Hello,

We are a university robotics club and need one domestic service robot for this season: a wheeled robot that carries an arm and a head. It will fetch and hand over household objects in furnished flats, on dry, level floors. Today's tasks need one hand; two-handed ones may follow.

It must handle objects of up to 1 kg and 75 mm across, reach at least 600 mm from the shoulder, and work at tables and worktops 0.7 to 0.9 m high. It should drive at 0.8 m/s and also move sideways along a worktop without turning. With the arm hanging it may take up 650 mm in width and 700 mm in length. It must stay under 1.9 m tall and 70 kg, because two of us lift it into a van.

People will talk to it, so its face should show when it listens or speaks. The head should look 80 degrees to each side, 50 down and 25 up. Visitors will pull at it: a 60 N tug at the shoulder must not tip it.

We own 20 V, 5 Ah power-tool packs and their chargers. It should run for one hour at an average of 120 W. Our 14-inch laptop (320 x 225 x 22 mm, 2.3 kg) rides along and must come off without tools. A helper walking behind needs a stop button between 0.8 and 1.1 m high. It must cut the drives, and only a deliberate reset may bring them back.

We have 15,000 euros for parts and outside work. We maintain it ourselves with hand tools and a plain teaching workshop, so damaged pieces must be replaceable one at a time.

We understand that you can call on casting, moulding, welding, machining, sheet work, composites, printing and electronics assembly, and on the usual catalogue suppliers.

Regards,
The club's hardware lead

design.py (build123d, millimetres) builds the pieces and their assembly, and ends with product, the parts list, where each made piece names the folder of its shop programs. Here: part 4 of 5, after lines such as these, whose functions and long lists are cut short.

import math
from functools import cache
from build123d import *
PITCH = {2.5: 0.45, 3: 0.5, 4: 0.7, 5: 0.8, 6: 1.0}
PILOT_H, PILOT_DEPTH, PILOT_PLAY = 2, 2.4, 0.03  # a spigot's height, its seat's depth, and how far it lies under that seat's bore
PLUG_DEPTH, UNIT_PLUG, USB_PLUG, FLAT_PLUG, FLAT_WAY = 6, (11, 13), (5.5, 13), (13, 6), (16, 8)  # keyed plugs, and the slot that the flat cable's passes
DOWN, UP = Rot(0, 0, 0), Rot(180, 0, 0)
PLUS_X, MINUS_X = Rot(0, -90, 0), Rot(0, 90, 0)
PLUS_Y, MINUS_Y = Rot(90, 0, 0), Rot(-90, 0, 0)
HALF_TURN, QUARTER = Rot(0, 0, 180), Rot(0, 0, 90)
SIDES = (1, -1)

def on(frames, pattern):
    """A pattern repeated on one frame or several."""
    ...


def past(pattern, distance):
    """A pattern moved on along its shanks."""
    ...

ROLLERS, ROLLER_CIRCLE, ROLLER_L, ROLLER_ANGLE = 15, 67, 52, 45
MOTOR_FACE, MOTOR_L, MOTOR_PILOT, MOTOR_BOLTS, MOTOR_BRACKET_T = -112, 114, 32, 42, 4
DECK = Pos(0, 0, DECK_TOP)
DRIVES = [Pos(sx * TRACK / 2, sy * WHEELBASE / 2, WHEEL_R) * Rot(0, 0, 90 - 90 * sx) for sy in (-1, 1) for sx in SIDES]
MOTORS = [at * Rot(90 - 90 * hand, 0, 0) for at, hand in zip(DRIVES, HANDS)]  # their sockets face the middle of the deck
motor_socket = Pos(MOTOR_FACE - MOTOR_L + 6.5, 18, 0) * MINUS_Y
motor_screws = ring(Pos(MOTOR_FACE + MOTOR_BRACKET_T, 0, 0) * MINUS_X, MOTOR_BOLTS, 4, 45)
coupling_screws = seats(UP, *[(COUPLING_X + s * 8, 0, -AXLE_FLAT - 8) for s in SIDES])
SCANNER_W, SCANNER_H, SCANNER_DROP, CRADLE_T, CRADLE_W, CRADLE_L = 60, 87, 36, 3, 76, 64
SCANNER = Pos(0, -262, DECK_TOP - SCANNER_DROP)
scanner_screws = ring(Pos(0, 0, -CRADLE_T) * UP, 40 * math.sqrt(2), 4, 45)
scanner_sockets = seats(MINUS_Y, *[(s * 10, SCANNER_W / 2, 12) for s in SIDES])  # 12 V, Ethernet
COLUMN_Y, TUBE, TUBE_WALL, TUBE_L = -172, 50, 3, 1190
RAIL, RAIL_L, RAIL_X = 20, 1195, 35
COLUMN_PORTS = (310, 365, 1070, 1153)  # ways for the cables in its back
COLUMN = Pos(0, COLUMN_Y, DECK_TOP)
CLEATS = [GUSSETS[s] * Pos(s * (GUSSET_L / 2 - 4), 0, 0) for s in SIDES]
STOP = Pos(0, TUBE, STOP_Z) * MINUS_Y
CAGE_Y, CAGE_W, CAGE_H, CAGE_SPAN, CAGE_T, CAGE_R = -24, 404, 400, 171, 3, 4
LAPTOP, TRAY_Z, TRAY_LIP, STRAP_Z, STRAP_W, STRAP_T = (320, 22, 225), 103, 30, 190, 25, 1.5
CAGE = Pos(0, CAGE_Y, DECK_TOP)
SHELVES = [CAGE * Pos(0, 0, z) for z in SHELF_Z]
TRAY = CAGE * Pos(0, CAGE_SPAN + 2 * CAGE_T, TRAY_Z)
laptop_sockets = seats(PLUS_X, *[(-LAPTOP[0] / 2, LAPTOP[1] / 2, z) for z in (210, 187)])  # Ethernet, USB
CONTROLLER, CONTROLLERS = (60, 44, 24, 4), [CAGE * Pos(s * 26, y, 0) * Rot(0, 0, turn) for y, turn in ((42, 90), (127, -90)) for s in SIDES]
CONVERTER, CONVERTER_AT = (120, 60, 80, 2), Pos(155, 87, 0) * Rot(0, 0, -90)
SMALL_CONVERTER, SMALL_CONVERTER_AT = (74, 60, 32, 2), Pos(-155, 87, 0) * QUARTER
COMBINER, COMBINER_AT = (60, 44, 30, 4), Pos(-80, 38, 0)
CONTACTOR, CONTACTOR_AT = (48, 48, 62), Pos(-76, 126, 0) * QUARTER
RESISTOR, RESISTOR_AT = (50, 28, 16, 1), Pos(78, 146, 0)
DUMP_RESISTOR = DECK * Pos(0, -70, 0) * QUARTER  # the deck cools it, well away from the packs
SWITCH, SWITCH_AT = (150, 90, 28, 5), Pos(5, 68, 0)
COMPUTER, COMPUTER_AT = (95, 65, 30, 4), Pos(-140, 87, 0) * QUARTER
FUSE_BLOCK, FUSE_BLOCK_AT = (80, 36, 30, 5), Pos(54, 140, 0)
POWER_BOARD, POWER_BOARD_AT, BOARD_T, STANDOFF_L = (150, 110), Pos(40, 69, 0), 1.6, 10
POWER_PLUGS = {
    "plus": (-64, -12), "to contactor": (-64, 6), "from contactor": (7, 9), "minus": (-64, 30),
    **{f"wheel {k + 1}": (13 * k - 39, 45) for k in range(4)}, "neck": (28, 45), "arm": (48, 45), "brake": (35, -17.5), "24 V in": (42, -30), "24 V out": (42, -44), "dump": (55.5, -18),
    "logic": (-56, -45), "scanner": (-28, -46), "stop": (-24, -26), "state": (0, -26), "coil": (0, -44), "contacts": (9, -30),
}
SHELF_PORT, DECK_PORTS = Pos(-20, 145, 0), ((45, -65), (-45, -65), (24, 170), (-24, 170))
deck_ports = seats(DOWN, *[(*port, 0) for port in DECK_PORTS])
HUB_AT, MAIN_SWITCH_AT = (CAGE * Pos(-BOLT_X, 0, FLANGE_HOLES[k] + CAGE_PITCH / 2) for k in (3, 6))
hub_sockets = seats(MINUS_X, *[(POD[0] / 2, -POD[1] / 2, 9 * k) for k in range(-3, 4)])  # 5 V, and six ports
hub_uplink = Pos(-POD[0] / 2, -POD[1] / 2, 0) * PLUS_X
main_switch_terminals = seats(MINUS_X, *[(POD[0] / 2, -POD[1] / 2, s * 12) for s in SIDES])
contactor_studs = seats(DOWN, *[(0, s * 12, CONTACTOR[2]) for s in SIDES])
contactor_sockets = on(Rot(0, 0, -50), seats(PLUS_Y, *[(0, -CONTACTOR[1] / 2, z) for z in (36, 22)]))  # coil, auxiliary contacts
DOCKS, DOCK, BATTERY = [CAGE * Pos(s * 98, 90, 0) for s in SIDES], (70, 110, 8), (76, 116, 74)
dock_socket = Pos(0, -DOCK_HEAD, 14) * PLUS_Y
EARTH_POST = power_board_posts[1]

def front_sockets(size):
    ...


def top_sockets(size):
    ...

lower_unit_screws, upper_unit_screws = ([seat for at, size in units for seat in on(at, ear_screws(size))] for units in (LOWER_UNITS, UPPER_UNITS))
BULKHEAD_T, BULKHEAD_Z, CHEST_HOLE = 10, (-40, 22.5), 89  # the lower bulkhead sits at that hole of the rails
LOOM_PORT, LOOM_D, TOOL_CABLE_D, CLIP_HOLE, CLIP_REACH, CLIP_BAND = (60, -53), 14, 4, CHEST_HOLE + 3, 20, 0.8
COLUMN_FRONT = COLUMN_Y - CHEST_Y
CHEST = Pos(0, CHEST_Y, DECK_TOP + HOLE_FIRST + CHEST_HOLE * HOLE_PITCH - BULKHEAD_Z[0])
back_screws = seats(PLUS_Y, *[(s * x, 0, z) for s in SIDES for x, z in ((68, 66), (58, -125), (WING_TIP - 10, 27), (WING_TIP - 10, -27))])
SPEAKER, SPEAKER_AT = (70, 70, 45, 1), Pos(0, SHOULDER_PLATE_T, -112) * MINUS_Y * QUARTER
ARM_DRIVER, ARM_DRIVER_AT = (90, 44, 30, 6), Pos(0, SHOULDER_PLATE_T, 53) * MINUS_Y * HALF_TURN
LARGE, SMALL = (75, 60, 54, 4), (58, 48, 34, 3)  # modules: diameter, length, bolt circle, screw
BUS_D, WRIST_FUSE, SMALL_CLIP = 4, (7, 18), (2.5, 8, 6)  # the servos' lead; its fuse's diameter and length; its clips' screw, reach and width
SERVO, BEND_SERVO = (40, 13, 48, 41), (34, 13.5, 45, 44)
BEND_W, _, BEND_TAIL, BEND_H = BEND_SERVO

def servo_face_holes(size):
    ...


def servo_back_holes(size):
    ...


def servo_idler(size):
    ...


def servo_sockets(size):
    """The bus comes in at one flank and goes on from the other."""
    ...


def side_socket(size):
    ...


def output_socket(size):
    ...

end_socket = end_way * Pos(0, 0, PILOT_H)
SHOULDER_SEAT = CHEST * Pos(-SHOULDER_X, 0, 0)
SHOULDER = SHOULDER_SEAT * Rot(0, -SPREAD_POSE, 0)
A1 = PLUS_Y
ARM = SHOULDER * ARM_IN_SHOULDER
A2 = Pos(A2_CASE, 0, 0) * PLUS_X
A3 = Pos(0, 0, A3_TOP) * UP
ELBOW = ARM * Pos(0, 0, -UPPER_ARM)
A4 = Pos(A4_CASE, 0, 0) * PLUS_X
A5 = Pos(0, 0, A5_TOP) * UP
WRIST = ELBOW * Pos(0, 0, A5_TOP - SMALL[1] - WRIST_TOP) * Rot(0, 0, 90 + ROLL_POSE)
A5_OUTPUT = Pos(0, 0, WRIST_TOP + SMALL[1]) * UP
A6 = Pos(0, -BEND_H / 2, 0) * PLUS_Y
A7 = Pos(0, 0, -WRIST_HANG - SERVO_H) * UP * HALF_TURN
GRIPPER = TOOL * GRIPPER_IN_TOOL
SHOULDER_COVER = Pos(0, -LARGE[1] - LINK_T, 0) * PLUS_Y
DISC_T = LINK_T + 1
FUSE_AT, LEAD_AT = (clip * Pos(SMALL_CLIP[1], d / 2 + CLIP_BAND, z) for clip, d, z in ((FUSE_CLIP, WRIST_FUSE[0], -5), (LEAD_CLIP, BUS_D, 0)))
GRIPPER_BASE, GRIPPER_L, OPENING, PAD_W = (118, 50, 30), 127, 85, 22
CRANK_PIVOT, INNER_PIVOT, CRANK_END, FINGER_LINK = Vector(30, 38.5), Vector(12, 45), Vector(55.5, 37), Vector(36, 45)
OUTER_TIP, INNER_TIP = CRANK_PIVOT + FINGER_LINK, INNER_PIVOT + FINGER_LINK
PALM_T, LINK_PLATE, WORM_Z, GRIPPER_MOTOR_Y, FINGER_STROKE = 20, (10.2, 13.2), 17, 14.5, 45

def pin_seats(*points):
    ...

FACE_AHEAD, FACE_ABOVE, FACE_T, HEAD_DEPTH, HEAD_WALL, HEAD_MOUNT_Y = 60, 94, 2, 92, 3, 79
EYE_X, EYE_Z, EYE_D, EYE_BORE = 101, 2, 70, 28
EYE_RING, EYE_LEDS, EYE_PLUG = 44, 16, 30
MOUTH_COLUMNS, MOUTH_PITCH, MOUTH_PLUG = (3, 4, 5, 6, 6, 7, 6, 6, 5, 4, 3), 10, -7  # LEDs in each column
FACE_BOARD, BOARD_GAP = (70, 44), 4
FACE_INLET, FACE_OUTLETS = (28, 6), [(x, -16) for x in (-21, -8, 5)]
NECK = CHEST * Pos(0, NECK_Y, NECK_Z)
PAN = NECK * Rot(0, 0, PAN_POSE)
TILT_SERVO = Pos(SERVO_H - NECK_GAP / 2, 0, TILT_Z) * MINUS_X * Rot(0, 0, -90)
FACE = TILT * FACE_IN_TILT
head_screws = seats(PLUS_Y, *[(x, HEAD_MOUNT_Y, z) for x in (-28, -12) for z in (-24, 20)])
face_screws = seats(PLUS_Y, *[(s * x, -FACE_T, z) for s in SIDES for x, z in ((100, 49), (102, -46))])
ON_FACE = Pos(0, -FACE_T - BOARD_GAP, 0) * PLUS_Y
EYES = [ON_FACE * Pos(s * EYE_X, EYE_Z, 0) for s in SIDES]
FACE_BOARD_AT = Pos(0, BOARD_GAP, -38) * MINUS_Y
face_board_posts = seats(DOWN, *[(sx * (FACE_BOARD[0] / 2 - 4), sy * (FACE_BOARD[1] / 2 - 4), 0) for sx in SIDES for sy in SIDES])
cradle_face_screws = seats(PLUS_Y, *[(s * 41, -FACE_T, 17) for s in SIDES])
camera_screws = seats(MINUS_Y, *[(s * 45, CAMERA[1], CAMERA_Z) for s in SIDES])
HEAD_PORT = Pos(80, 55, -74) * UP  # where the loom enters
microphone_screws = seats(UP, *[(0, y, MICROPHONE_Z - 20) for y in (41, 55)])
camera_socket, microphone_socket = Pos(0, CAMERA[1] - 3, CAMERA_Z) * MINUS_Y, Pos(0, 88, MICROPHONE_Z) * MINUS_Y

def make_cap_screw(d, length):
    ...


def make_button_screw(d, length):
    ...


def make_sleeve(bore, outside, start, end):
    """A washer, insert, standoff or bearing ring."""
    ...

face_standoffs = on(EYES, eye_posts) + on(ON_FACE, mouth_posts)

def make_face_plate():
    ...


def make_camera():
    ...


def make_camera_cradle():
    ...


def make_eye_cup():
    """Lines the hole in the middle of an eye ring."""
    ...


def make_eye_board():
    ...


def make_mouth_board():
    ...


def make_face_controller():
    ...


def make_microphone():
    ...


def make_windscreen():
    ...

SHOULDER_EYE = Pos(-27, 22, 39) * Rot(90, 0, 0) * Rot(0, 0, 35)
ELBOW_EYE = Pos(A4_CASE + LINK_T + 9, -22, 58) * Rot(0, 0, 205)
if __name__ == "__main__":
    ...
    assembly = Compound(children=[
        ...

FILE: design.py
        *[at * make_button_screw(4, 10) for at in on(FACE, head_screws)],  # Head screw
        FACE * make_face_plate(),  # Face plate-1
        *[at * make_cap_screw(4, 10) for at in on(FACE, face_screws)],  # Face screw
        FACE * make_camera_cradle(),  # Camera cradle-1
        *[at * make_sleeve(3, 4, -4, 0) for at in on(FACE, past(cradle_face_screws, FACE_T))],  # Cradle insert
        *[at * make_button_screw(3, 8) for at in on(FACE, cradle_face_screws)],  # Camera cradle screw
        FACE * make_camera(),  # Depth camera-1
        *[at * make_button_screw(3, 8) for at in on(FACE, camera_screws)],  # Camera screw
        *[at * make_eye_board() for at in on(FACE, EYES)],  # Eye board
        *[at * make_eye_cup() for at in on(FACE, EYES)],  # Eye cup
        FACE * ON_FACE * make_mouth_board(),  # Mouth board-1
        FACE * FACE_BOARD_AT * make_face_controller(),  # Face controller-1
        *[at * make_sleeve(3, 4.2, 0, BOARD_GAP + FACE_T) for at in on(FACE, past(face_standoffs + on(FACE_BOARD_AT, face_board_posts), BOARD_GAP + FACE_T))],  # Face standoff
        *[at * make_button_screw(3, 6) for at in on(FACE, past(face_standoffs, -BOARD_T))],  # LED board screw
        *[at * make_button_screw(3, 6) for at in on(FACE * FACE_BOARD_AT, past(face_board_posts, -BOARD_T))],  # Face controller screw
        FACE * make_microphone(),  # Microphone-1
        FACE * make_windscreen(),  # Windscreen-1
        *[at * make_cap_screw(3, 16) for at in on(FACE, microphone_screws)],  # Microphone screw
    ])

    # ------------------------------------------------------------ Product

    PLATE, SHEET, SECTION, NYLON = "aluminium 6061-T6", "aluminium 5052-H32", "aluminium 6063-T6", "PA12"
    BARE, BLUE, BLACK, GREEN, TREAD = "aluminium", "#1668d6 plastic", "black plastic", "#14603a plastic", "#b09a74 rubber"
    ANODISED = "#1b1c1e paint"
    LEFT_WHEEL, RIGHT_WHEEL = (f"mecanum wheel 152 mm, {hand}-hand, 15 rollers" for hand in ("left", "right"))
    AXLE_BEARING, NECK_BEARING, ROLL_BEARING = "flanged ball bearing F6001-2RS", "ball bearing 6806-2RS", "crossed-roller bearing 30 x 41 x 5"
    GEARMOTOR = "DC gear motor 24 V 100 W, planetary gearbox 17:1, with encoder"
    LARGE_MODULE = "actuator module 75 mm, 24 V brushless, strain wave 160:1, encoder, torque sensor and slip ring 15 A"
    SMALL_MODULE = "actuator module 58 mm, 24 V brushless, strain wave 110:1, encoder, torque sensor and slip ring 15 A"
    NECK_SERVO, ROLL_SERVO = (f"bus servo {volts} V, 200:1, 6 N m, with absolute encoder" for volts in (12, 24))
    STRONG_SERVO = "bus servo 24 V, 270:1, 9.2 N m, with absolute encoder"
    HAND = "two-finger gripper 85 mm, with servo motor 24 V 1 A, worm gearbox and encoder"
    LIDAR = "laser scanner 270 degrees 30 m, 12 V 8 W"
    STOP_SWITCH = "emergency stop button in a box, latching, normally closed, with a reset button"
    POWER_PACK = "power-tool battery 20 V 5 Ah, with protection and thermistor, latched in its dock with a 30 A fuse"
    THIN_GROMMET, THICK_GROMMET = (f"grommet for a 25 mm hole in a {wall} mm wall, bore 19" for wall in (3, 10))
    MICROPHONE = "directional microphone with windscreen"
    CORNERS = ("front left", "front right", "rear left", "rear right")
    WHEEL_HANDS = [("Left-hand", 0), ("Right-hand", 0), ("Right-hand", 1), ("Left-hand", 1)]  # each corner's wheel, and which of the two

    def made(folder, material, finish, **more):
        return {"folder": folder, "material": material, "finish": finish, **more}

    def bought(what, finish=None, grams=None, **more):
        return {"bought": what, **({"finish": finish, "grams": grams} if finish else {}), **more}

    def copies(name, count=1, which=0):
        """The names of count copies; which: the first such set, the second, and so on."""
        return [f"{name}-{which * count + k + 1}" for k in range(count)]

    def point(frame, *p):
        return [round(v, 3) for v in (frame * Pos(*p)).position]

    def heading(frame, *way):
        return [round(v, 6) for v in (frame * Pos(*way)).position - frame.position]

    def tapped(pattern, d, depth, start=0):
        return [{"male": False, "d": d, "pitch": PITCH[d], "from": point(s, 0, 0, -start), "to": point(s, 0, 0, -start - depth)} for s in pattern]

    def shoulder_thread(shoulder):
        return [{"male": True, "d": 5, "pitch": PITCH[5], "from": [0, 0, -shoulder], "to": [0, 0, -shoulder - 8]}]

    def servo_threads(size):
        return tapped(servo_face_holes(size) + servo_back_holes(size), 2.5, 6.5) + tapped([servo_idler(size)], 5, 10)

    def put(names, way=DOWN, travel=60):
        """A step of assembly: the copies move the way that a screw in this seat would."""
        return {"put": names, "from": heading(way, 0, 0, 1), "travel": travel}

    def aside(name, steps, way=DOWN, travel=120):
        return [{"group": name, "steps": steps}, put(["@" + name], way, travel)]

    def doweled(name, pins, way=DOWN):
        """A piece takes its dowels aside, each the way given, and is then put in place."""
        return aside(f"{name.lower()} with dowels", [put(copies(name)), *[put([pin], along, 30) for pin, along in pins]], way)

    def hinge(name, fixed, moving, frame, axis, limits=None, pose=0):
        return {"name": name, "type": "hinge", "on": fixed, "moves": moving, "at": point(frame, 0, 0, 0), "axis": heading(frame, *axis), **({"range": [v - pose for v in limits]} if limits else {})}

    def wheel_frame(k):
        hand, which = WHEEL_HANDS[k]
        return copies(f"{hand} wheel plate", 2, which) + copies(f"{hand} wheel spacer", 1, which) + copies(f"{hand} roller axle", ROLLERS, which)

    def wheel_rollers(k):
        hand, which = WHEEL_HANDS[k]
        return copies(f"{hand} roller", ROLLERS, which)

    def drive_steps(k):
        inward, outward = DRIVES[k] * MINUS_X, DRIVES[k] * PLUS_X
        bearing = [[f"Axle bearing {part} ring-{2 * k + n}" for part in ("outer", "inner")] for n in (1, 2)]
        motor = [put(copies("Gearmotor", 1, k) + copies("Gearmotor shaft", 1, k)), put(copies("Motor bracket", 1, k), inward), put(copies("Motor screw, thread lock", 4, k), inward)]
        unit = [
            put(copies("Axle", 1, k)), put(bearing[0], inward), put(copies("Bearing block", 1, k), outward), put(bearing[1], outward), put(copies("Axle clip", 1, k), DRIVES[k] * UP),
            put(copies("Coupling", 1, k), outward), *aside(f"{CORNERS[k]} motor", motor, outward), put(copies("Coupling screw, thread lock", 2, k), UP),
        ]
        return [
            *aside(f"{CORNERS[k]} drive", unit, UP), put(copies("Block screw", 2, k)), put(copies("Bracket screw", 2, k), UP),
            put(copies("Axle shim", 1, k), inward), put(copies("Key", 1, k), UP), put(copies("Hub", 1, k), inward), put(copies("Axle washer", 1, k), inward), put(copies("Axle screw, thread lock", 1, k), inward),
            put(wheel_frame(k) + wheel_rollers(k), inward, 90), put(copies("Wheel screw, thread lock", 6, k), inward, 70),
        ]

    base_steps = [
        put(copies("Deck")), put(copies("Deck grommet", 4)), put(copies("Chassis rail", 2), UP), put(copies("Chassis screw", 8), UP),
        *aside("scanner", [put(copies("Scanner cradle")), put(copies("Laser scanner") + copies("Scanner cap") + copies("Scanner lid")), put(copies("Scanner screw", 4), UP)], UP), put(copies("Cradle screw", 4), UP),
        *[step for k in range(4) for step in drive_steps(k)],
        put(copies("Foot plug")), put(copies("Plug screw", 4), UP),
        *aside("column", [
            put(copies("Column tube")), put(copies("Column grommet", len(COLUMN_PORTS)), MINUS_Y), put(copies("Rail sleeve", 4), PLUS_X), put(copies("Hole rail", 2), PLUS_Y), put(copies("Rail bolt", 4), PLUS_X, 110), put(copies("Rail nut", 4), MINUS_X),
            put(copies("Loom clip") + copies("Cable clip"), MINUS_Y), put(copies("Clip bolt", 2), PLUS_Y), put(copies("Clip nut", 2), MINUS_Y),
        ], DOWN, 200),
        put(copies("Cleat", 2)), put(copies("Cleat screw", 4)), *[{"put": names, "path": [[0, 0, 60], [0, -250, 0]]} for names in (copies("Left gusset") + copies("Right gusset"), copies("Foot plate"))], put(copies("Foot screw", 4), PLUS_Y),
        *[put(copies("Gusset screw", 3, k), CLEATS[k] * PLUS_Y) for k in range(2)],
        put(copies("Emergency stop box") + copies("Emergency stop button"), MINUS_Y), put(copies("Stop screw", 2), MINUS_Y),
    ]
    unit_nuts = copies("Unit nut", len(lower_unit_screws) + len(upper_unit_screws))
    UNIT_NUTS = unit_nuts[: len(lower_unit_screws)], unit_nuts[len(lower_unit_screws) :]
    TOP_NUTS = {  # they are pressed into each upright while it is loose
        "Left upright-1": [("Top nut-1", MINUS_Y), ("Top nut-3", PLUS_X)], "Right upright-1": [("Top nut-2", MINUS_Y), ("Top nut-5", MINUS_X)],
        "Left upright-2": [("Top nut-4", PLUS_X)], "Right upright-2": [("Top nut-6", MINUS_X)],
    }

    def upright_steps(k, travel):
        return [step for post in copies("Left upright", 1, k) + copies("Right upright", 1, k) for step in aside(f"{post.lower()} with nuts", [put([post]), *[put([nut], way, 30) for nut, way in TOP_NUTS[post]]], DOWN, travel)]

    cage_steps = [
        put(copies("Motor controller", 4)), put(copies("Controller screw", 8)), put(copies("Dump resistor")), put(copies("Dump resistor screw", 2)), put(copies("Battery dock", 2)), put(copies("Dock screw", 4)),
        *upright_steps(0, 60), put(copies("Upright screw", 2) + copies("Upright screw", 2, 2)),
        put(copies("USB hub") + copies("Main switch"), PLUS_Y), put(copies("Pod bolt", 4), PLUS_Y), put(copies("Pod nut", 4), MINUS_Y),
        *aside("lower shelf", [
            put(copies("Lower shelf")), put(copies("Shelf front nut", 2), MINUS_Y), put(copies("Shelf rear nut", 2), PLUS_Y), put(UNIT_NUTS[0], UP), put(copies("Power board standoff", 6), UP), put(copies("Shelf grommet")),
            put(copies("Power board")), put(copies("Power board screw", 6)),
            put(copies("Arm converter") + copies("Logic converter") + copies("Battery combiner") + copies("Contactor") + copies("Brake resistor")), put(copies("Lower unit screw", len(lower_unit_screws))),
        ], MINUS_Y, 200), put(copies("Shelf front bolt", 2), PLUS_Y),
        *aside("upper shelf", [
            put(copies("Upper shelf")), put(copies("Shelf front nut", 2, 1), MINUS_Y), put(copies("Shelf rear nut", 2, 1), PLUS_Y), put(UNIT_NUTS[1], UP), put(copies("Shelf grommet", 1, 1)),
            put(copies("Servo converter") + copies("Ethernet switch") + copies("Single-board computer") + copies("Fuse block")), put(copies("Upper unit screw", len(upper_unit_screws))),
        ], MINUS_Y, 200), put(copies("Shelf front bolt", 2, 1), PLUS_Y),
        *upright_steps(1, 420), put(copies("Upright screw", 2, 1) + copies("Upright screw", 2, 3)),
        put(copies("Laptop tray"), MINUS_Y), put(copies("Shelf rear bolt", 4), MINUS_Y),
        put(copies("Cage top")), *[put(copies("Top bolt", 2, k), way) for k, way in enumerate((PLUS_Y, MINUS_X, PLUS_X))],
        {"put": copies("Laptop"), "path": [[0, 0, TRAY_LIP + 2], [0, 100, 0]]}, {"put": copies("Laptop strap"), "in_place": "wound"},
    ]
    chest_steps = [
        put(copies("Bulkhead", 2), MINUS_Y, 130), put(copies("Bulkhead screw", 4), PLUS_Y), put(copies("Bulkhead grommet", 2)), put(copies("Bulkhead grommet", 1, 2), UP),
        *doweled("Shoulder plate", [("Module dowel-1", PLUS_Y)], MINUS_Y), put(copies("Torso screw", 6), MINUS_Y),
        put(copies("Chest side", 2), PLUS_Y, 130),
        *[put(copies("Side screw", 2, k) + copies("Side screw", 2, k + 2), way) for k, way in enumerate((MINUS_X, PLUS_X))],
        put(copies("Spread module") + copies("Spread output"), PLUS_Y), put(copies("Spread case screw, thread lock", 6), MINUS_Y),
        put(copies("Loudspeaker") + copies("Arm controller"), MINUS_Y), put(copies("Chest unit screw", 4), MINUS_Y),
        *aside("back", [put(copies("Back cover")), put(copies("Back insert", len(back_screws)), PLUS_Y), put(copies("Wing cap"), MINUS_X), put(copies("Wing cap", 1, 1), PLUS_X)], MINUS_Y), put(copies("Back screw", len(back_screws)), PLUS_Y),
        put(copies("Chest front"), PLUS_Y), *[put(copies("Front screw", 1, k) + copies("Front screw", 1, k + 2), way) for k, way in enumerate((MINUS_X, PLUS_X))],
    ]
    inward, outward, raised, lowered = ARM * PLUS_X, ARM * MINUS_X, ARM * UP, ARM * DOWN
    arm_steps = [
        *aside("shoulder", [put(copies("Shoulder link")), put(["Module dowel-2"], MINUS_Y, 30), put(["Module dowel-3"], inward, 30), put(copies("Swing module") + copies("Swing output"), inward), put(copies("Swing case screw, thread lock", 6), outward)], PLUS_Y),
        put(copies("Spread output screw, thread lock", 6), PLUS_Y), put(copies("Shoulder cover"), PLUS_Y), put(copies("Shoulder cover screw", 2), PLUS_Y),
        *aside("arm root", [put(copies("Upper link")), put(["Module dowel-4"], outward, 90), put(["Module dowel-5"], raised, 30), put(copies("Arm roll module") + copies("Arm roll output"), raised), put(copies("Arm roll case screw, thread lock", 6), lowered, 100)], inward),
        put(copies("Swing output screw, thread lock", 6), inward), put(copies("Joint cap"), inward), put(copies("Cap screw", 2), inward),
        *doweled("Arm socket", [("Module dowel-6", lowered)], raised), put(copies("Arm roll output screw, thread lock", 4), raised), put(copies("Arm tube"), raised), put(copies("Socket bolt", 2), outward), put(copies("Socket cover"), outward), put(copies("Socket cover screw", 2), outward),
        *aside("elbow", [
            put(copies("Elbow link")), put(["Module dowel-7"], inward), put(copies("Elbow module") + copies("Elbow output"), inward), put(copies("Elbow case screw, thread lock", 6), outward), put(copies("Elbow cover"), outward), put(copies("Elbow cover screw", 2), outward),
        ], raised), put(copies("Elbow bolt", 2), inward),
        *aside("forearm", [put(copies("Forearm link")), put(["Module dowel-8"], outward, 90), put(["Forearm dowel-1"], raised, 30), put(copies("Forearm roll module") + copies("Forearm roll output"), raised), put(copies("Forearm roll case screw, thread lock", 6), lowered, 100)], inward),
        put(copies("Elbow output screw, thread lock", 6), inward), put(copies("Joint cap", 1, 1), inward), put(copies("Cap screw", 2, 1), inward),
        *doweled("Wrist housing", [("Forearm dowel-2", lowered)], raised), put(copies("Forearm roll output screw, thread lock", 6), raised), put(copies("Wrist bend servo") + copies("Wrist bend horn"), raised),
        *[put(copies("Wrist side screw, thread lock", 4, k), WRIST * way) for k, way in enumerate((PLUS_Y, MINUS_Y))], put(copies("Wrist cover"), WRIST * MINUS_X), put(copies("Wrist cover screw", 2), WRIST * MINUS_X),
        *aside("yoke", [
            put(copies("Roll housing")), *[put(copies("Yoke dowel", 2, k), WRIST * way, 30) for k, way in enumerate((MINUS_Y, PLUS_Y))],
            put(copies("Roll bearing outer ring") + copies("Roll bearing inner ring"), raised), put(copies("Ring retainer"), raised), put(copies("Retainer screw, thread lock", 4), lowered),
            *doweled("Tool coupling", [("Roll dowel-1", lowered), ("Gripper dowel-1", raised)], raised), put(copies("Clamp washer"), lowered), put(["Horn shim-2"], lowered),
            put(copies("Wrist roll servo") + copies("Wrist roll horn"), lowered), put(copies("Coupling horn screw, thread lock", 4), raised),
            *doweled("Horn cheek", [("Horn dowel-2", WRIST * MINUS_Y)], WRIST * PLUS_Y), put(copies("Yoke side screw, thread lock", 2, 1), WRIST * PLUS_Y),
        ], WRIST * PLUS_Y, 80), put(copies("Yoke horn screw, thread lock", 4), WRIST * PLUS_Y),
        *aside("bushed cheek", [put(copies("Bush cheek")), put(copies("Wrist bush"), WRIST * PLUS_Y, 30)], WRIST * MINUS_Y, 40),
        put(copies("Wrist pivot, thread lock"), WRIST * MINUS_Y), put(copies("Yoke side screw, thread lock", 2), WRIST * MINUS_Y), put(copies("Roll servo screw, thread lock", 2), raised),
        *aside("wrist lead", [put(copies("Wrist fuse")), put(copies("Fuse clip"), WRIST * PLUS_Y, 30)], WRIST * PLUS_X, 40), put(copies("Wrist clip screw, thread lock"), WRIST * PLUS_X, 30),
        put(copies("Wrist lead clip"), lowered, 20), put(copies("Wrist clip screw, thread lock", 1, 1), lowered, 20),
        put([*copies("Gripper casing"), *copies("Gripper motor"), *copies("Gripper pinion"), *copies("Worm shaft"), *copies("Worm sector", 2), *copies("Finger crank", 4), *copies("Outer finger link", 2),
             *copies("Inner finger link", 2), *copies("Fingertip", 2), *copies("Finger pad", 2), *copies("Crank pin", 4), *copies("Knuckle pin", 2), *copies("Palm pin", 2)], raised),
        {"put": copies("Gripper screw, thread lock", 4), "path": [[140 * v for v in heading(GRIPPER, 0, 0, 1)], [-150, 0, 0]]},
    ]
    head_steps = [
        put(copies("Neck post", 4)),
        *aside("neck base", [
            put(copies("Neck plate")), put(copies("Pan housing")), put(copies("Housing screw", 4), UP), *[put(copies("Pan bearing outer ring", 1, k) + copies("Pan bearing inner ring", 1, k)) for k in range(2)],
            *aside("turntable", [
                put(copies("Turntable")), put(["Horn dowel-1"], UP, 30),
                *aside("bushed upright", [put(copies("Neck upright")), put(copies("Neck dowel", 2), UP, 30), put(copies("Tilt bush"), PAN * PLUS_X, 30)]),
                *aside("servo's upright", [put(copies("Neck upright", 1, 1)), put(copies("Neck dowel", 2, 1), UP, 30)]), put(copies("Neck screw", 4), UP),
            ]),
            put(["Horn shim-1"], UP), put(copies("Pan servo") + copies("Pan horn"), UP), put(copies("Turntable screw, thread lock", 4)), put(copies("Pan servo screw, thread lock", 4)),
        ]), put(copies("Post screw", 4), DOWN, 70),
        *aside("tilt stop", [put(copies("Stop post")), put(copies("Tilt buffer"), PAN * PLUS_X, 30)], PAN * MINUS_Y), put(copies("Stop post screw, thread lock"), PAN * MINUS_X),
        *aside("tilt drive", [put(copies("Tilt servo") + copies("Tilt horn")), *doweled("Head bracket", [("Horn dowel-3", PAN * PLUS_X)], PAN * MINUS_X), put(copies("Tilt hub"), PAN * MINUS_X), put(copies("Tilt horn screw, thread lock", 4), PAN * MINUS_X)]),
        put(copies("Tilt pivot, thread lock"), PAN * MINUS_X), put(copies("Tilt servo screw, thread lock", 4), PAN * PLUS_X),
        *aside("skull", [put(copies("Head shell")), put(copies("Head insert", 8), FACE * PLUS_Y, 100), put(copies("Head grommet"), FACE * UP),
                         put(copies("Microphone") + copies("Windscreen"), FACE * DOWN), put(copies("Microphone screw", 2), FACE * UP, 30)], FACE * DOWN, 160),
        put(copies("Head screw", 4), FACE * PLUS_Y, 100),
        *aside("face", [
            put(copies("Face plate")), put(copies("Face standoff", 8), FACE * MINUS_Y), put(copies("Face standoff", 4, 2), FACE * PLUS_Y), put(copies("Eye cup", 2), FACE * PLUS_Y),
            put(copies("Eye board", 2) + copies("Mouth board"), FACE * PLUS_Y), put(copies("LED board screw", 8), FACE * PLUS_Y), put(copies("Face controller"), FACE * MINUS_Y), put(copies("Face controller screw", 4), FACE * MINUS_Y),
            *aside("camera", [put(copies("Camera cradle")), put(copies("Cradle insert", 2), FACE * PLUS_Y), put(copies("Depth camera"), FACE * PLUS_Y), put(copies("Camera screw", 2), FACE * MINUS_Y)], FACE * MINUS_Y),
            put(copies("Camera cradle screw", 2), FACE * PLUS_Y),
        ], FACE * MINUS_Y * UP * HALF_TURN), put(copies("Face screw", 4), FACE * PLUS_Y),
        put(copies("Battery", 2), MINUS_Y, 180),
    ]

    def finger_joints(side, frame):
        pivot = [frame * seat for seat in pin_seats(CRANK_PIVOT, INNER_PIVOT, OUTER_TIP)]
        return [
            hinge("fingers" if side == "left" else "right finger", "hand", f"{side} crank", pivot[0], (0, 0, 1), (0, FINGER_STROKE) if side == "left" else None),
            hinge(f"{side} inner link", "hand", f"{side} inner link", pivot[1], (0, 0, 1)),
            hinge(f"{side} fingertip", f"{side} crank", f"{side} fingertip", pivot[2], (0, 0, 1)),
        ]

    def drive(joint, name, part, rated, peak, speed):
        return {"joint": joint, "by": [f"{name} {part[0]}-1", f"{name} {part[1]}-1"], "rated": rated, "peak": peak, "speed": speed, "brake": False}

    MODULE_PARTS, SERVO_PARTS = ("module", "output"), ("servo", "horn")

    def run(body, frame, *points):
        return [(body, (frame * Pos(*p)).position) for p in points]

    def cable(d, colour, stations):
        return {"d": d, "finish": f"{colour} rubber", "through": [[body, [round(v, 2) for v in p], [round(v, 3) for v in way]] for body, p, way in stations]}

    def lead(d, colour, *runs):
        """A cable that lies fast: straight from point to point, and round each corner in the widest bend that fits."""
        bodies, spots = zip(*[station for one in runs for station in one])
        ways = [(b - a).normalized() for a, b in zip(spots, spots[1:])]
        spans = [0, *[(b - a).length / (b + a).length for a, b in zip(ways, ways[1:])], 0]  # of a bend with radius 1
        room = [(b - a).length / max(s + t, 1e-6) for a, b, s, t in zip(spots, spots[1:], spans, spans[1:])]
        marks = []
        for corner, a, b, span, fits in zip(spots[1:], ways, ways[1:], spans[1:], map(min, room, room[1:])):
            if span > 0.01:
                radius = min(fits, WIDEST_BEND * d)
                middle = corner + (b - a).normalized() * radius * (math.hypot(1, span) - 1)
                marks += [(corner - a * radius * span, a), (middle, (a + b).normalized()), (corner + b * radius * span, b)]
        stations = [(spots[0], ways[0])]
        for spot, way in marks:
            if min((spot - stations[-1][0]).length, (spot - spots[-1]).length) > 0.6 * d:
                stations.append((spot, way))
        return cable(d, colour, [(bodies[0], *station) for station in [*stations, (spots[-1], ways[-1])]])

    def free_lead(d, colour, *runs):
        """A cable that crosses a joint, through the points of its runs."""
        bodies, spots = zip(*[station for one in runs for station in one])
        chords = [(b - a).normalized() for a, b in zip(spots, spots[1:])]
        return cable(d, colour, zip(bodies, spots, [(a + b).normalized() for a, b in zip(chords[:1] + chords, chords + chords[-1:])]))

    def clipped(free, fast):
        """One cable that is free up to a clip, and lies fast from there on."""
        return {**free, "through": free["through"] + fast["through"][1:]}

    def caged(*points):
        return run("base", CAGE, *points)

    def in_chest(*points):
        return run("base", CHEST, *points)

    def in_head(*points):
        return run("head", FACE, *points)

    def column_port(k, *points):
        return run("base", COLUMN * Pos(0, TUBE, COLUMN_PORTS[k]), *points)

    def shelf_port(k, *points):
        return run("base", SHELVES[k] * SHELF_PORT, *points)

    def deck_port(k, *points):
        return run("base", DECK * deck_ports[k], *points)

    def plug(socket, reach=0, body="base", depth=PLUG_DEPTH):
        """From the floor of a socket straight out."""
        return run(body, socket, (0, 0, -depth), (0, 0, reach))

    def out_of(socket, reach, body="base", depth=PLUG_DEPTH, stiff=0):
        """From the floor of a socket to a corner in front of it; the plug keeps it straight up to stiff beyond the mouth."""
        return plug(socket, stiff, body, depth) + run(body, socket, (0, 0, reach))

    def into(*words, **more):
        return out_of(*words, **more)[::-1]

    def off_board(name, reach):
        return out_of(SHELVES[0] * POWER_BOARD_AT * Pos(*POWER_PLUGS[name], STANDOFF_L - CAGE_T + BOARD_T), reach, depth=0, stiff=18)

    def off_face_board(at, reach):
        return out_of(FACE * FACE_BOARD_AT * Pos(*at, BOARD_T), reach, "head", 0, 10)

    def flat_plug(socket, reach, body):
        return out_of(socket, reach, body, stiff=reach - FLAT_BEND)

    def joint_flex(body, module, next_module, size):
        """From a module's output, under the cap, and in at the window of the next module's socket."""
        start, end = module * output_socket(LARGE), next_module * side_socket(size)
        reach = DISC_T - PILOT_H + FLAT_BEND
        return lead(FLAT, "white", flat_plug(start, reach, body), flat_plug(end, reach + (end.inverse() * start).position.Z, body)[::-1])

    arm_converter, servo_converter = (on(shelf * CONVERTER_AT, front_sockets(CONVERTER)) for shelf in SHELVES)  # in, out
    logic_converter = on(SHELVES[0] * SMALL_CONVERTER_AT, front_sockets(SMALL_CONVERTER))  # in, out
    combiner = on(SHELVES[0] * COMBINER_AT, top_sockets(COMBINER))  # right battery, left battery, plus, minus
    contactor = on(SHELVES[0] * CONTACTOR_AT, contactor_studs + contactor_sockets)
    brake_resistor, dump_resistor = on([SHELVES[0] * RESISTOR_AT, DUMP_RESISTOR], top_sockets(RESISTOR))
    switch = on(SHELVES[1] * SWITCH_AT, front_sockets(SWITCH))  # 5 V, and four ports
    computer = on(SHELVES[1] * COMPUTER_AT, front_sockets(COMPUTER))  # Ethernet, contacts, 5 V, CAN
    fuses = on(SHELVES[1] * FUSE_BLOCK_AT, top_sockets(FUSE_BLOCK))  # computer, switch, hub, head, in
    controllers = [on(at, top_sockets(CONTROLLER)) for at in CONTROLLERS]  # motor, CAN, CAN, supply
    arm_driver = on(CHEST * ARM_DRIVER_AT, front_sockets(ARM_DRIVER))  # USB, 12 V, 24 V, neck, tool, arm
    (speaker,) = on(CHEST * SPEAKER_AT, front_sockets(SPEAKER))
    main_switch, hub, laptop, scanner = on(MAIN_SWITCH_AT, main_switch_terminals), on(HUB_AT, hub_sockets), on(TRAY, laptop_sockets), on(SCANNER, scanner_sockets)
    pan_servo, tilt_servo, roll_servo = (on(at, servo_sockets(SERVO)) for at in (NECK, PAN * TILT_SERVO, WRIST * A7))
    bend_servo, fuse_reach = on(WRIST * A6, servo_sockets(BEND_SERVO)), -FUSE_AT.position.X - BEND_W / 2

    RED, DATA, PALE = "#c4162a", "#1f7fd0", "#d8d8d2"
    WIDEST_BEND, FLAT_BEND = 12, 5  # radii: in diameters of a round cable, and of the flat one at its plugs
    TWIN = {0.5: 4, 0.75: 5, 1.5: 6, 2.5: 8, 4: 9}  # a lead with both cores: the section of each in mm2, and its diameter
    SINGLE, MOTOR_LEAD, FLAT = 7, 7, 1.5  # one core of 10 mm2; 2 x 1.5 mm2 and four encoder cores; 12 wide, with 3 x 0.5 mm2 a pole and a data pair
    NET, USB, CAN, CONTROL, BUS, CORE = 4, 3, 3, 4, BUS_D, 2  # CONTROL: two to four cores of 0.25 mm2; BUS: 2 x 0.5 mm2 and a data pair; CORE: a loose one of 1.5 mm2, or a data pair
    LOOM_X, LOOM_Y, TOOL_CABLE_Y = RAIL_X + CLIP_REACH, *(COLUMN_FRONT + RAIL + CLIP_BAND + d / 2 for d in (LOOM_D, TOOL_CABLE_D))  # where the clips hold them
    LOOM_START, LOOM_END = CHEST * Pos(LOOM_PORT[0] - 1, LOOM_PORT[1], BULKHEAD_Z[0] - 8) * UP, FACE * HEAD_PORT * UP * Pos(0, 0, 14)
    LOOM_CORES = [Pos(3.5, 0), Pos(-1.5, 4.2), Pos(-4.8, 0), Pos(-1.5, -4.6)]  # 5 V, camera, microphone, face controller
    below_loom, above_loom = on(LOOM_START, LOOM_CORES), on(LOOM_END, LOOM_CORES)
    # Rails
    #   20 V, 36 A with every drive at its rating, 60 A peak: two batteries (30 A fuse each) -> combiner -> main switch -> power board; the packs are charged off the robot
    #   20 V, switched: power board -> contactor -> power board -> fuses: four wheels (15 A each), arm converter (20 A), servo converter (10 A), brake resistor (7.5 A)
    #   24 V, 15 A: arm converter -> power board -> column -> arm controller -> five modules and the wrist bend servo through the slip rings, all on 1.5 mm2 (10 A fuse), and the gripper (2 A fuse)
    #     from the wrist bend servo on to the roll servo, on 0.5 mm2 (4 A fuse in the lead); from the power board to the dump resistor (5 A fuse)
    #   12 V, 10 A: servo converter -> column -> arm controller -> neck servos (5 A fuse)
    #   12 V, 2 A, not switched: a regulator on the power board (2 A fuse) -> scanner, which so goes on scanning during a stop
    #   5 V, 15 A, not switched: logic converter (7.5 A fuse) -> fuse block -> computer (5 A), Ethernet switch (2 A), USB hub (5 A), face controller (10 A) -> eyes (2 A each) and mouth (6.3 A)
    # Stopping
    #   the stop button drops a self-holding relay and the contactor; only the reset button brings them back. The computer reads a contact of that relay and the contactor's mirror contact, and so sees a contactor that sticks
    # no drive has a brake; a stop or a lost supply drops two relays that lay resistors across the switched 20 V and the 24 V, so the motors brake the base and let the arm sink slowly
    #   the contactor's auxiliary contact holds those two relays up until it has opened; each resistor has a fuse, and a thermal cut-out of its own
    #   in driving, a chopper on the power board turns what the wheels feed back above 23 V into the brake resistor (260 W)
    # Drives and sensors
    #   wheel motors (12 A peak) and their encoders: one controller each, which draws 7.5 A at most; the computer's CAN bus runs from one to the next
    #   modules (2 A peak), servos (2.4 A on 24 V, 4 A on 12 V) and gripper: their own drivers and encoders, on RS-485 from the arm controller
    #   scanner, computer and laptop: Ethernet to the switch; the laptop runs on its own battery
    #   arm controller and loudspeaker: USB from the hub; depth camera, microphone and face controller: USB from the hub through the head loom
    cables = [
        # Batteries, main switch and contactor
        lead(TWIN[4], RED, out_of(DOCKS[1] * dock_socket, 35), caged((-104, -41, 110), (-102, -26, 222)), into(combiner[0], 60)),  # right battery
        lead(TWIN[4], RED, out_of(DOCKS[0] * dock_socket, 35), caged((30, -61, 70), (-69, -51, 131), (-83, -31, 222)), into(combiner[1], 60)),  # left battery
        lead(SINGLE, RED, out_of(combiner[2], 41), caged((-70, -26, 226), (-98, -28, 287)), into(main_switch[1], 26)),
        lead(SINGLE, RED, out_of(main_switch[0], 60), caged((-42, -44, 290), (-29, -19, 221)), off_board("plus", 63)[::-1]),
        lead(SINGLE, "black", out_of(combiner[3], 53), off_board("minus", 67)[::-1]),
        lead(SINGLE, RED, off_board("to contactor", 91), into(contactor[0], 41, depth=0, stiff=5)),
        lead(SINGLE, RED, off_board("from contactor", 84), into(contactor[1], 35, depth=0, stiff=5)),
        lead(CONTROL, "black", off_board("coil", 43), caged((1, 70, 192)), into(contactor[2], 20)),
        lead(CONTROL, "black", off_board("contacts", 36), caged((34, 57, 184)), into(contactor[3], 19)),  # its auxiliary and mirror contacts
        lead(CONTROL, "black", off_board("stop", 55), caged((6, -25, 216), (-1, -62, 299)), column_port(0, (-9, -24, -1)), run("base", COLUMN * STOP, (0, 0, -19), (0, 0, PLUG_DEPTH))),  # stop button
        lead(CONTROL, "black", off_board("state", 50), caged((39, -18, 216), (19, -19, 298), (-70, 60, 303)), into(computer[1], 20)),  # the relay's and the contactor's state
        lead(2.5, "#7fb020", run("base", SHELVES[0] * POWER_BOARD_AT * EARTH_POST, (0, 0, 10), (4, -29, 23)), caged((140, -12, 70), (165, 16, 24), (180, 21.5, 8))),  # the board's ground to the deck
        # Wheels
        lead(TWIN[1.5], RED, off_board("wheel 1", 43), shelf_port(0, (-1, 3, 47), (3, -3, -40)), into(controllers[0][3], 40)),
        lead(TWIN[1.5], RED, off_board("wheel 2", 54), shelf_port(0, (-6, -3, 57), (-3, -4, -39)), into(controllers[1][3], 41)),
        lead(TWIN[1.5], RED, off_board("wheel 3", 46), shelf_port(0, (2, 11, 48), (-4, 0, -50)), into(controllers[2][3], 32)),
        lead(TWIN[1.5], RED, off_board("wheel 4", 71), shelf_port(0, (-3, 11, 68), (-8, -5, -53)), into(controllers[3][3], 30)),
        lead(TWIN[1.5], RED, off_board("brake", 46), caged((106, 97, 188)), into(brake_resistor, 30)),
        *[lead(MOTOR_LEAD, "black", out_of(controllers[k][0], 30), deck_port(k, (s * 2, 0, 48), (s * 2, -3, -56)), into(MOTORS[k] * motor_socket, 30)) for k, s in enumerate(SIDES)],  # front motors
        *[lead(MOTOR_LEAD, "black", out_of(controllers[k][0], 27), deck_port(k, (0, 9, 46), (s * -9, -8, -55)), plug(MOTORS[k] * motor_socket)[::-1]) for k, s in enumerate(SIDES, 2)],  # rear motors
        lead(CAN, DATA, out_of(computer[3], 21), shelf_port(1, (-11, -1, 16), (14, 20, -38)), shelf_port(0, (8, -11, 38), (6, 7, -35)), into(controllers[3][1], 19)),
        *[lead(CAN, DATA, out_of(controllers[a][m], 14), into(controllers[b][n], 14)) for a, m, b, n in ((3, 2, 2, 2), (0, 2, 1, 2))],
        lead(CAN, DATA, out_of(controllers[2][1], 20), caged((47, 85, 44)), into(controllers[0][1], 20)),
        # Converters and what they feed
        lead(TWIN[2.5], RED, off_board("arm", 27), caged((87, 107, 205)), into(arm_converter[0], 11)),
        lead(TWIN[2.5], RED, out_of(arm_converter[1], 27), off_board("24 V in", 44)[::-1]),

        lead(TWIN[0.75], RED, off_board("dump", 45), caged((80, -30, 190), (10, -46, 110)), into(dump_resistor, 30)),
        lead(TWIN[2.5], RED, off_board("24 V out", 58), caged((58, -33, 224), (5, -53, 292)), column_port(0, (2, -30, 9)), column_port(3, (1, -30, -3)), in_chest((6, 23, -2)), plug(arm_driver[2])[::-1]),  # 24 V to the arm controller
        lead(TWIN[1.5], RED, off_board("neck", 84), caged((99, -20, 213), (100, -19, 299), (96, 59, 333)), into(servo_converter[0], 28)),
        lead(TWIN[1.5], RED, out_of(servo_converter[1], 48), caged((30, -19, 331)), column_port(1, (3, 11, -4), (8, -24, 0)), column_port(3, (9, -28, 10), (-11, 20, 1)), in_chest((19, 23, -12)), plug(arm_driver[1])[::-1]),  # 12 V to the arm controller
        lead(TWIN[0.75], RED, off_board("logic", 45), caged((-42, 65, 191), (-81, 75, 157)), into(logic_converter[0], 20)),
        lead(TWIN[2.5], RED, out_of(logic_converter[1], 28), caged((-102, 94, 225), (-54, 149, 204)), shelf_port(1, (0, 1, -31), (1, 0, 74)), into(fuses[4], 44)),  # 5 V to the fuse block
        lead(TWIN[0.75], RED, out_of(fuses[0], 27), caged((-66, 110, 304)), into(computer[2], 21)),
        lead(TWIN[0.5], RED, out_of(fuses[1], 23), caged((-37, 2, 309)), into(switch[0], 19)),
        lead(TWIN[0.75], RED, out_of(fuses[2], 29), caged((-10, -19, 312), (-65, -65, 198)), into(hub[0], 48)),
        lead(TWIN[1.5], RED, out_of(fuses[3], 38), caged((36, -26, 343)), column_port(1, (11, 22, 8), (-6, -34, -7)), column_port(2, (-7, -23, -6), (15, 26, 9)), in_chest((65, -38, -123)), plug(below_loom[0], 18, depth=0)[::-1]),  # 5 V to the head
        lead(TWIN[0.5], RED, off_board("scanner", 44), caged((20, -21, 189), (35, -36, 90)), deck_port(0, (-1, 4, -38)), into(scanner[0], 40)),
        # Ethernet and USB
        lead(NET, PALE, out_of(switch[2], 59), caged((-20, -58, 180), (-37, -36, 70)), deck_port(1, (1, 3, -38)), into(scanner[1], 37)),
        lead(NET, DATA, out_of(switch[1], 38), caged((-40, -39, 339), (-69, 11, 332), (-81, 47, 300)), into(computer[0], 19)),
        lead(NET, DATA, out_of(switch[3], 30), caged((20, 15, 356), (-70, 120, 359), (-140, 185, 354), (-180, 190, 351)), into(laptop[0], 20)),
        lead(USB, PALE, out_of(laptop[1], 21), caged((-191, 222, 292), (-228, 221, 287), (-233, 41, 229)), into(HUB_AT * hub_uplink, 29)),
        lead(USB, DATA, out_of(hub[1], 29), caged((-70, -60, 293)), column_port(1, (6, 18, -13), (-2, -7, -4)), column_port(2, (-6, -16, -6), (7, 10, -4)), in_chest((43, -24, -94)), plug(below_loom[1], 35, depth=0)[::-1]),  # camera
        lead(USB, DATA, out_of(hub[2], 18), caged((-74, -61, 295)), column_port(1, (5, 26, 2), (-7, -13, 2)), column_port(2, (-11, -17, -1), (7, 11, 8)), in_chest((34, -19, -79)), plug(below_loom[2], 16, depth=0)[::-1]),  # microphone
        lead(USB, DATA, out_of(hub[3], 19), caged((-78, -61, 301)), column_port(1, (-2, 15, 2), (-12, -24, 1)), column_port(2, (-13, -20, 3), (5, 21, 8)), in_chest((43, -19, -75)), plug(below_loom[3], 20, depth=0)[::-1]),  # face controller
        lead(USB, DATA, out_of(hub[4], 23), caged((-79, -55, 313)), column_port(1, (6, 18, 3), (-17, -33, -6)), column_port(3, (-10, -27, 1), (0, 17, -4)), in_chest((20, 14, -6)), into(arm_driver[0], 19)),
        lead(USB, "#d8b020", out_of(hub[5], 28), caged((-99, -58, 313)), column_port(1, (9, 20, -11), (-17, -21, 2)), column_port(2, (-14, -16, 7), (3, 12, -8)), in_chest((33, -8, -73), (54, 34, -84)), into(speaker, 14)),
        # Neck and head
        lead(BUS, "black", out_of(arm_driver[3], 30), in_chest((-21, -14, 0), (-59, -46, -6), (-60, -51, 48)), into(pan_servo[1], 13)),
        free_lead(BUS, "black", plug(pan_servo[0], 4), in_chest((41, -48, 55), (43, -18, 69), (9, -3, 96)), run("neck", PAN, (2, 68, 57), (-12, 45, 66)), plug(tilt_servo[1], 4, "neck")[::-1]),
        free_lead(LOOM_D, "#1d2026", run("base", LOOM_START, (0, 0, 0)), in_chest((59, -53, -33), (LOOM_X, LOOM_Y, -8), (LOOM_X, LOOM_Y, 3), (58, -53, 20), (69, -49, 44), (82, -36, 62), (96, 12, 94)),
                  run("neck", CHEST, (82, 26, 130), (71, 10, 153), (73, -43, 160)), in_head((80, 56, -90)), run("head", LOOM_END, (0, 0, 0))),  # head loom, long enough to follow the pan
        lead(USB, "black", plug(above_loom[1], 30, "head", 0), in_head((30, 59, 38)), into(FACE * camera_socket, 21, "head")),
        lead(USB, "black", plug(above_loom[2], 14, "head", 0), in_head((45, 63, -46), (35, 94, -71), (20, 109, 0)), into(FACE * microphone_socket, 18, "head")),
        lead(TWIN[1.5], RED, plug(above_loom[0], 31, "head", 0), in_head((47, 44, -36)), off_face_board(FACE_INLET, 29)[::-1]),
        lead(USB, "black", plug(above_loom[3], 17, "head", 0), in_head((39, 25, -54), (-20, 31, -47), (-49, 34, -44), (-50, 11, -43), (-30, 11, -43))),  # the face controller's USB
        *[lead(3, RED, off_face_board(at, 27), in_head((s * 49, 28, -3), (s * EYE_X, 19, EYE_Z + EYE_PLUG), (s * EYE_X, -6, EYE_Z + EYE_PLUG))) for s, at in zip(SIDES, FACE_OUTLETS[::-2])],  # eyes
        lead(4, RED, off_face_board(FACE_OUTLETS[1], 32), in_head((-6, 32, 13), (0, 3, MOUTH_PLUG), (0, -6, MOUTH_PLUG))),  # mouth
        # Arm: flat cables from module to module, and the gripper's cable outside it
        lead(FLAT, "white", flat_plug(arm_driver[5], 15, "base"), in_chest((-71, 20, 6)), flat_plug(SHOULDER_SEAT * A1 * end_socket, 13, "base")[::-1]),
        lead(FLAT, "white", flat_plug(SHOULDER * A1 * output_socket(LARGE), 13, "shoulder"), run("shoulder", SHOULDER, (-20, -73, -17)), flat_plug(ARM * A2 * end_socket, 16, "shoulder")[::-1]),
        joint_flex("arm root", ARM * A2, ARM * A3, LARGE), joint_flex("forearm", ELBOW * A4, ELBOW * A5, SMALL),
        lead(FLAT, "white", flat_plug(ARM * A3 * output_socket(LARGE), 30, "upper arm"), run("upper arm", ELBOW, (0, 0, 107), (24, 0, 104), (44, 0, 66)), flat_plug(ELBOW * A4 * end_socket, 12, "upper arm")[::-1]),
        lead(FLAT, "white", flat_plug(WRIST * A5_OUTPUT * output_socket(SMALL), 6, "wrist"), run("wrist", WRIST, (30, 0, 47)), flat_plug(bend_servo[0], 4, "wrist")[::-1]),
        *[lead(CORE, colour, out_of(Pos(0, 0, z) * bend_servo[1], fuse_reach, "wrist"), run("wrist", Pos(0, 0, z) * WRIST * FUSE_AT, (0, 0, 0))) for z, colour in ((CORE, RED), (0, DATA), (-CORE, "black"))],  # to the wrist's fuse
        # On to the roll servo: 95 lie free between the clips, in a loop across the bend's axis that keeps a radius of 13 or more through the whole range
        clipped(free_lead(BUS, "black", plug(WRIST * FUSE_AT * Pos(0, 0, WRIST_FUSE[1]), 6, "wrist", 0), run("wrist", WRIST, (-27, 42, 28), (-27, 54, 21), (-24, 62, 8)),
                          run("yoke", WRIST, (-16, 60, -6), (-6, 51, -14)), run("yoke", WRIST * LEAD_AT, (0, 0, 8), (0, 0, 3))),
                lead(BUS, "black", run("yoke", WRIST * LEAD_AT, (0, 0, 3), (0, 0, -8.5)), run("yoke", WRIST, (36, 32, -13)), into(roll_servo[1], 16, "yoke"))),
        free_lead(TOOL_CABLE_D, "#2a2c2e", plug(arm_driver[4], 6), in_chest((-19, 15, -3), (-21, -10, -20), (-40, -50, -31), (-50, -58, -25), (-LOOM_X, TOOL_CABLE_Y, -9), (-LOOM_X, TOOL_CABLE_Y, 4), (-58, -59, 20), (-64, -59, 44), (-78, -67, 65), (-118, -94, 78)),
                  run("shoulder", SHOULDER * SHOULDER_COVER * SHOULDER_EYE, (0, 0, -32), (0, 0, 0), (0, 0, 16)), run("shoulder", SHOULDER, (-16, -116, -50)),
                  run("upper arm", ELBOW, (146, -66, 232), (156, -46, 126)), run("upper arm", ELBOW * ELBOW_EYE, (0, 0, 32), (0, 0, 0), (0, 0, -14)), run("upper arm", ELBOW, (54, -40, -10)),
                  run("forearm", ELBOW, (72, -30, -110)), run("hand", GRIPPER, (101, 0, -33), (121, 0, -2), (108, 0, 17), (80, 0, 11), (GRIPPER_BASE[0] / 2 - 2, 0, 10))),
    ]

    product = {
        "name": "S.A.R.A. mobile manipulator, a domestic service robot on mecanum wheels",
        "yearly": 1,
        "pieces": {
            # Base
            "Deck": made("deck", PLATE, BARE),
            "Deck grommet": bought(THICK_GROMMET, "black rubber", 4, material="EPDM"),
            "Chassis rail": made("chassis_rail", "mild steel S235", "black paint"),
            "Chassis screw": bought("ISO4762 M6x30"),
            "Bearing block": made("bearing_block", PLATE, BARE),
            "Block screw": bought("ISO7380 M6x25"),
            "Axle bearing outer ring": bought(AXLE_BEARING, "steel", 15),
            "Axle bearing inner ring": bought(AXLE_BEARING, "steel", 7),
            "Axle": made("axle", "steel C45", "blackened steel"),
            "Axle clip": bought("DIN6799 10"),
            "Axle shim": bought("shim ring DIN 988 12 x 18 x 2", "steel", 2),
            "Key": bought("parallel key DIN 6885 A 4x4x25", "steel", 3),
            "Hub": made("hub", PLATE, "#b01c28 paint"),
            "Axle washer": bought("washer DIN 440 M5", "zinc steel", 4),
            "Axle screw, thread lock": bought("ISO4762 M5x12"),
            "Coupling": bought("Oldham coupling 30 x 30, steel hubs, bores 12, 13 N m, for 1 mm of offset", "steel", 115, threads=tapped(coupling_screws, 5, 7.2)),
            "Coupling screw, thread lock": bought("ISO4026 M5x8"),
            "Motor bracket": made("motor_bracket", SHEET, BARE),
            "Bracket screw": bought("ISO4762 M5x14"),
            "Gearmotor": bought(GEARMOTOR, "dark grey paint", 1250, threads=tapped(motor_screws, 4, 10, MOTOR_BRACKET_T)),
            "Gearmotor shaft": bought(GEARMOTOR, "steel", 60),
            "Motor screw, thread lock": bought("ISO4762 M4x12"),
            "Left-hand wheel plate": bought(LEFT_WHEEL, "zinc steel", 150),
            "Left-hand wheel spacer": bought(LEFT_WHEEL, "black plastic", 110),
            "Left-hand roller axle": bought(LEFT_WHEEL, "zinc steel", 7),
            "Left-hand roller": bought(LEFT_WHEEL, TREAD, 18),
            "Right-hand wheel plate": bought(RIGHT_WHEEL, "zinc steel", 150),
            "Right-hand wheel spacer": bought(RIGHT_WHEEL, "black plastic", 110),
            "Right-hand roller axle": bought(RIGHT_WHEEL, "zinc steel", 7),
            "Right-hand roller": bought(RIGHT_WHEEL, TREAD, 18),
            "Wheel screw, thread lock": bought("ISO4762 M5x55"),
            "Scanner cradle": made("scanner_cradle", SHEET, BARE),
            "Cradle screw": bought("ISO4762 M4x12"),
            "Laser scanner": bought(LIDAR, BLACK, 330, threads=tapped(scanner_screws, 3, 8, CRADLE_T)),
            "Scanner cap": bought(LIDAR, "#e8701a plastic", 25),
            "Scanner lid": bought(LIDAR, BLACK, 15),
            "Scanner screw": bought("ISO7380 M3x8"),
            # Column
            "Column tube": made("column_tube", SECTION, BARE),
            "Hole rail": made("hole_rail", SECTION, BARE),
            "Rail bolt": bought("ISO4762 M5x100"),
            "Rail sleeve": bought("spacer sleeve 8 x 5.3 x 47", "aluminium", 4),
            "Column grommet": bought(THIN_GROMMET, "black rubber", 4, material="EPDM"),
            "Rail nut": bought("ISO7040 M5"),
            "Foot plug": made("foot_plug", PLATE, BARE),
            "Plug screw": bought("ISO4762 M6x25"),
            "Foot plate": made("foot_plate", SHEET, BARE),
            "Foot screw": bought("ISO7380 M6x25"),
            "Left gusset": made("left_gusset", SHEET, BARE),
            "Right gusset": made("right_gusset", SHEET, BARE),
            "Cleat": made("cleat", PLATE, BARE),
            "Cleat screw": bought("ISO4762 M5x25"),
            "Gusset screw": bought("ISO7380 M4x12"),
            "Emergency stop box": bought(STOP_SWITCH, "#d9dadb plastic", 110),
            "Emergency stop button": bought(STOP_SWITCH, "#c8202a plastic", 25),
            "Stop screw": bought("ISO7380 M3x6"),
            # Cage
            "Left upright": made("left_upright", SHEET, BARE),
            "Right upright": made("right_upright", SHEET, BARE),
            "Upright screw": bought("ISO4762 M5x12"),
            "Lower shelf": made("lower_shelf", SHEET, BARE),
            "Upper shelf": made("upper_shelf", SHEET, BARE),
            "Shelf grommet": bought(THIN_GROMMET, "black rubber", 4, material="EPDM"),
            "Unit nut": bought("CLINCH M4"),
            "Shelf front bolt": bought("ISO7380 M5x10"),
            "Shelf front nut": bought("CLINCH M5"),
            "Shelf rear bolt": bought("ISO7380 M5x12"),
            "Shelf rear nut": bought("CLINCH M5"),
            "Cage top": made("cage_top", SHEET, BARE),
            "Top bolt": bought("ISO7380 M5x10"),
            "Top nut": bought("CLINCH M5"),
            "Laptop tray": made("laptop_tray", SHEET, BARE),
            "Laptop": bought("14 inch laptop with its own battery", "#2b2d30 plastic", 2300),
            "Laptop strap": bought("hook-and-loop strap 25 mm", "black fabric", 20, material="fabric"),
            "Battery dock": bought(POWER_PACK, BLACK, 110),
            "Battery": bought(POWER_PACK, "#17405c plastic", 640),
            "Dock screw": bought("ISO7380 M4x12"),
            "Motor controller": bought("DC motor controller 28 V 20 A with current limits, encoder input and CAN", "#30343a paint", 130),
            "Controller screw": bought("ISO7380 M4x8"),
            "Dump resistor": bought("resistor 1 ohm 50 W in an aluminium case, with thermal cut-out", "aluminium", 45),
            "Dump resistor screw": bought("ISO7380 M4x8"),
            "Arm converter": bought("DC-DC converter 20 V to 24 V 15 A", "aluminium", 850),
            "Servo converter": bought("DC-DC converter 20 V to 12 V 10 A", "aluminium", 850),
            "Logic converter": bought("DC-DC converter 20 V to 5 V 15 A", "aluminium", 260),
            "Contactor": bought("DC contactor 100 A, coil 12 to 24 V with suppressor, an auxiliary make contact and a mirror contact", BLACK, 200),
            "Battery combiner": bought("ideal-diode combiner for two batteries, 2 x 40 A", "#30343a paint", 140),
            "Brake resistor": bought("resistor 2 ohm 50 W in an aluminium case, with thermal cut-out", "aluminium", 45),
            "Lower unit screw": bought("ISO7380 M4x8"),
            "Ethernet switch": bought("five-port Ethernet switch 5 V", "#1d2126 paint", 380),
            "Single-board computer": bought("single-board computer in its case, 5 V 3 A, with CAN and two contact inputs", BLACK, 160),
            "Fuse block": bought("fuse block, four ways with return bar, blade fuses 2 A, 5 A, 5 A and 10 A", BLACK, 90),
            "Upper unit screw": bought("ISO7380 M4x8"),
            "Power board": made("power_board", "FR4", GREEN),
            "Power board standoff": bought("STANDOFF M3x10"),
            "Power board screw": bought("ISO7380 M3x6"),
            "USB hub": bought("USB hub, 5 V 4 A, six ports limited to 1.5 A each", BLACK, 70),
            "Main switch": bought("battery main switch, 100 A", BLACK, 120),
            "Pod bolt": bought("ISO7380 M5x30"),
            "Pod nut": bought("ISO7040 M5"),
            # Chest
            "Bulkhead": made("bulkhead", PLATE, BARE),
            "Bulkhead screw": bought("ISO4762 M5x30"),
            "Bulkhead grommet": bought(THICK_GROMMET, "black rubber", 4, material="EPDM"),
            "Loom clip": bought("cable clip DIN 3016, 14 x 12", "zinc steel", 6),
            "Cable clip": bought("cable clip DIN 3016, 4 x 12", "zinc steel", 4),
            "Clip bolt": bought("ISO7380 M5x30"),
            "Clip nut": bought("ISO7040 M5"),
            "Shoulder plate": made("shoulder_plate", PLATE, BARE),
            "Torso screw": bought("ISO4762 M5x20"),
            "Chest side": made("chest_side", SHEET, BARE),
            "Side screw": bought("ISO7380 M4x10"),
            "Chest front": made("chest_front", SHEET, BARE),
            "Front screw": bought("ISO7380 M4x10"),
            "Back cover": made("back_cover", NYLON, BLUE),
            "Wing cap": made("wing_cap", SHEET, "#3b4450 paint"),
            "Back insert": bought("INSERT M4x6"),
            "Back screw": bought("ISO7380 M4x16"),
            "Loudspeaker": bought("boxed loudspeaker with amplifier, USB, 5 V 5 W", BLACK, 260),
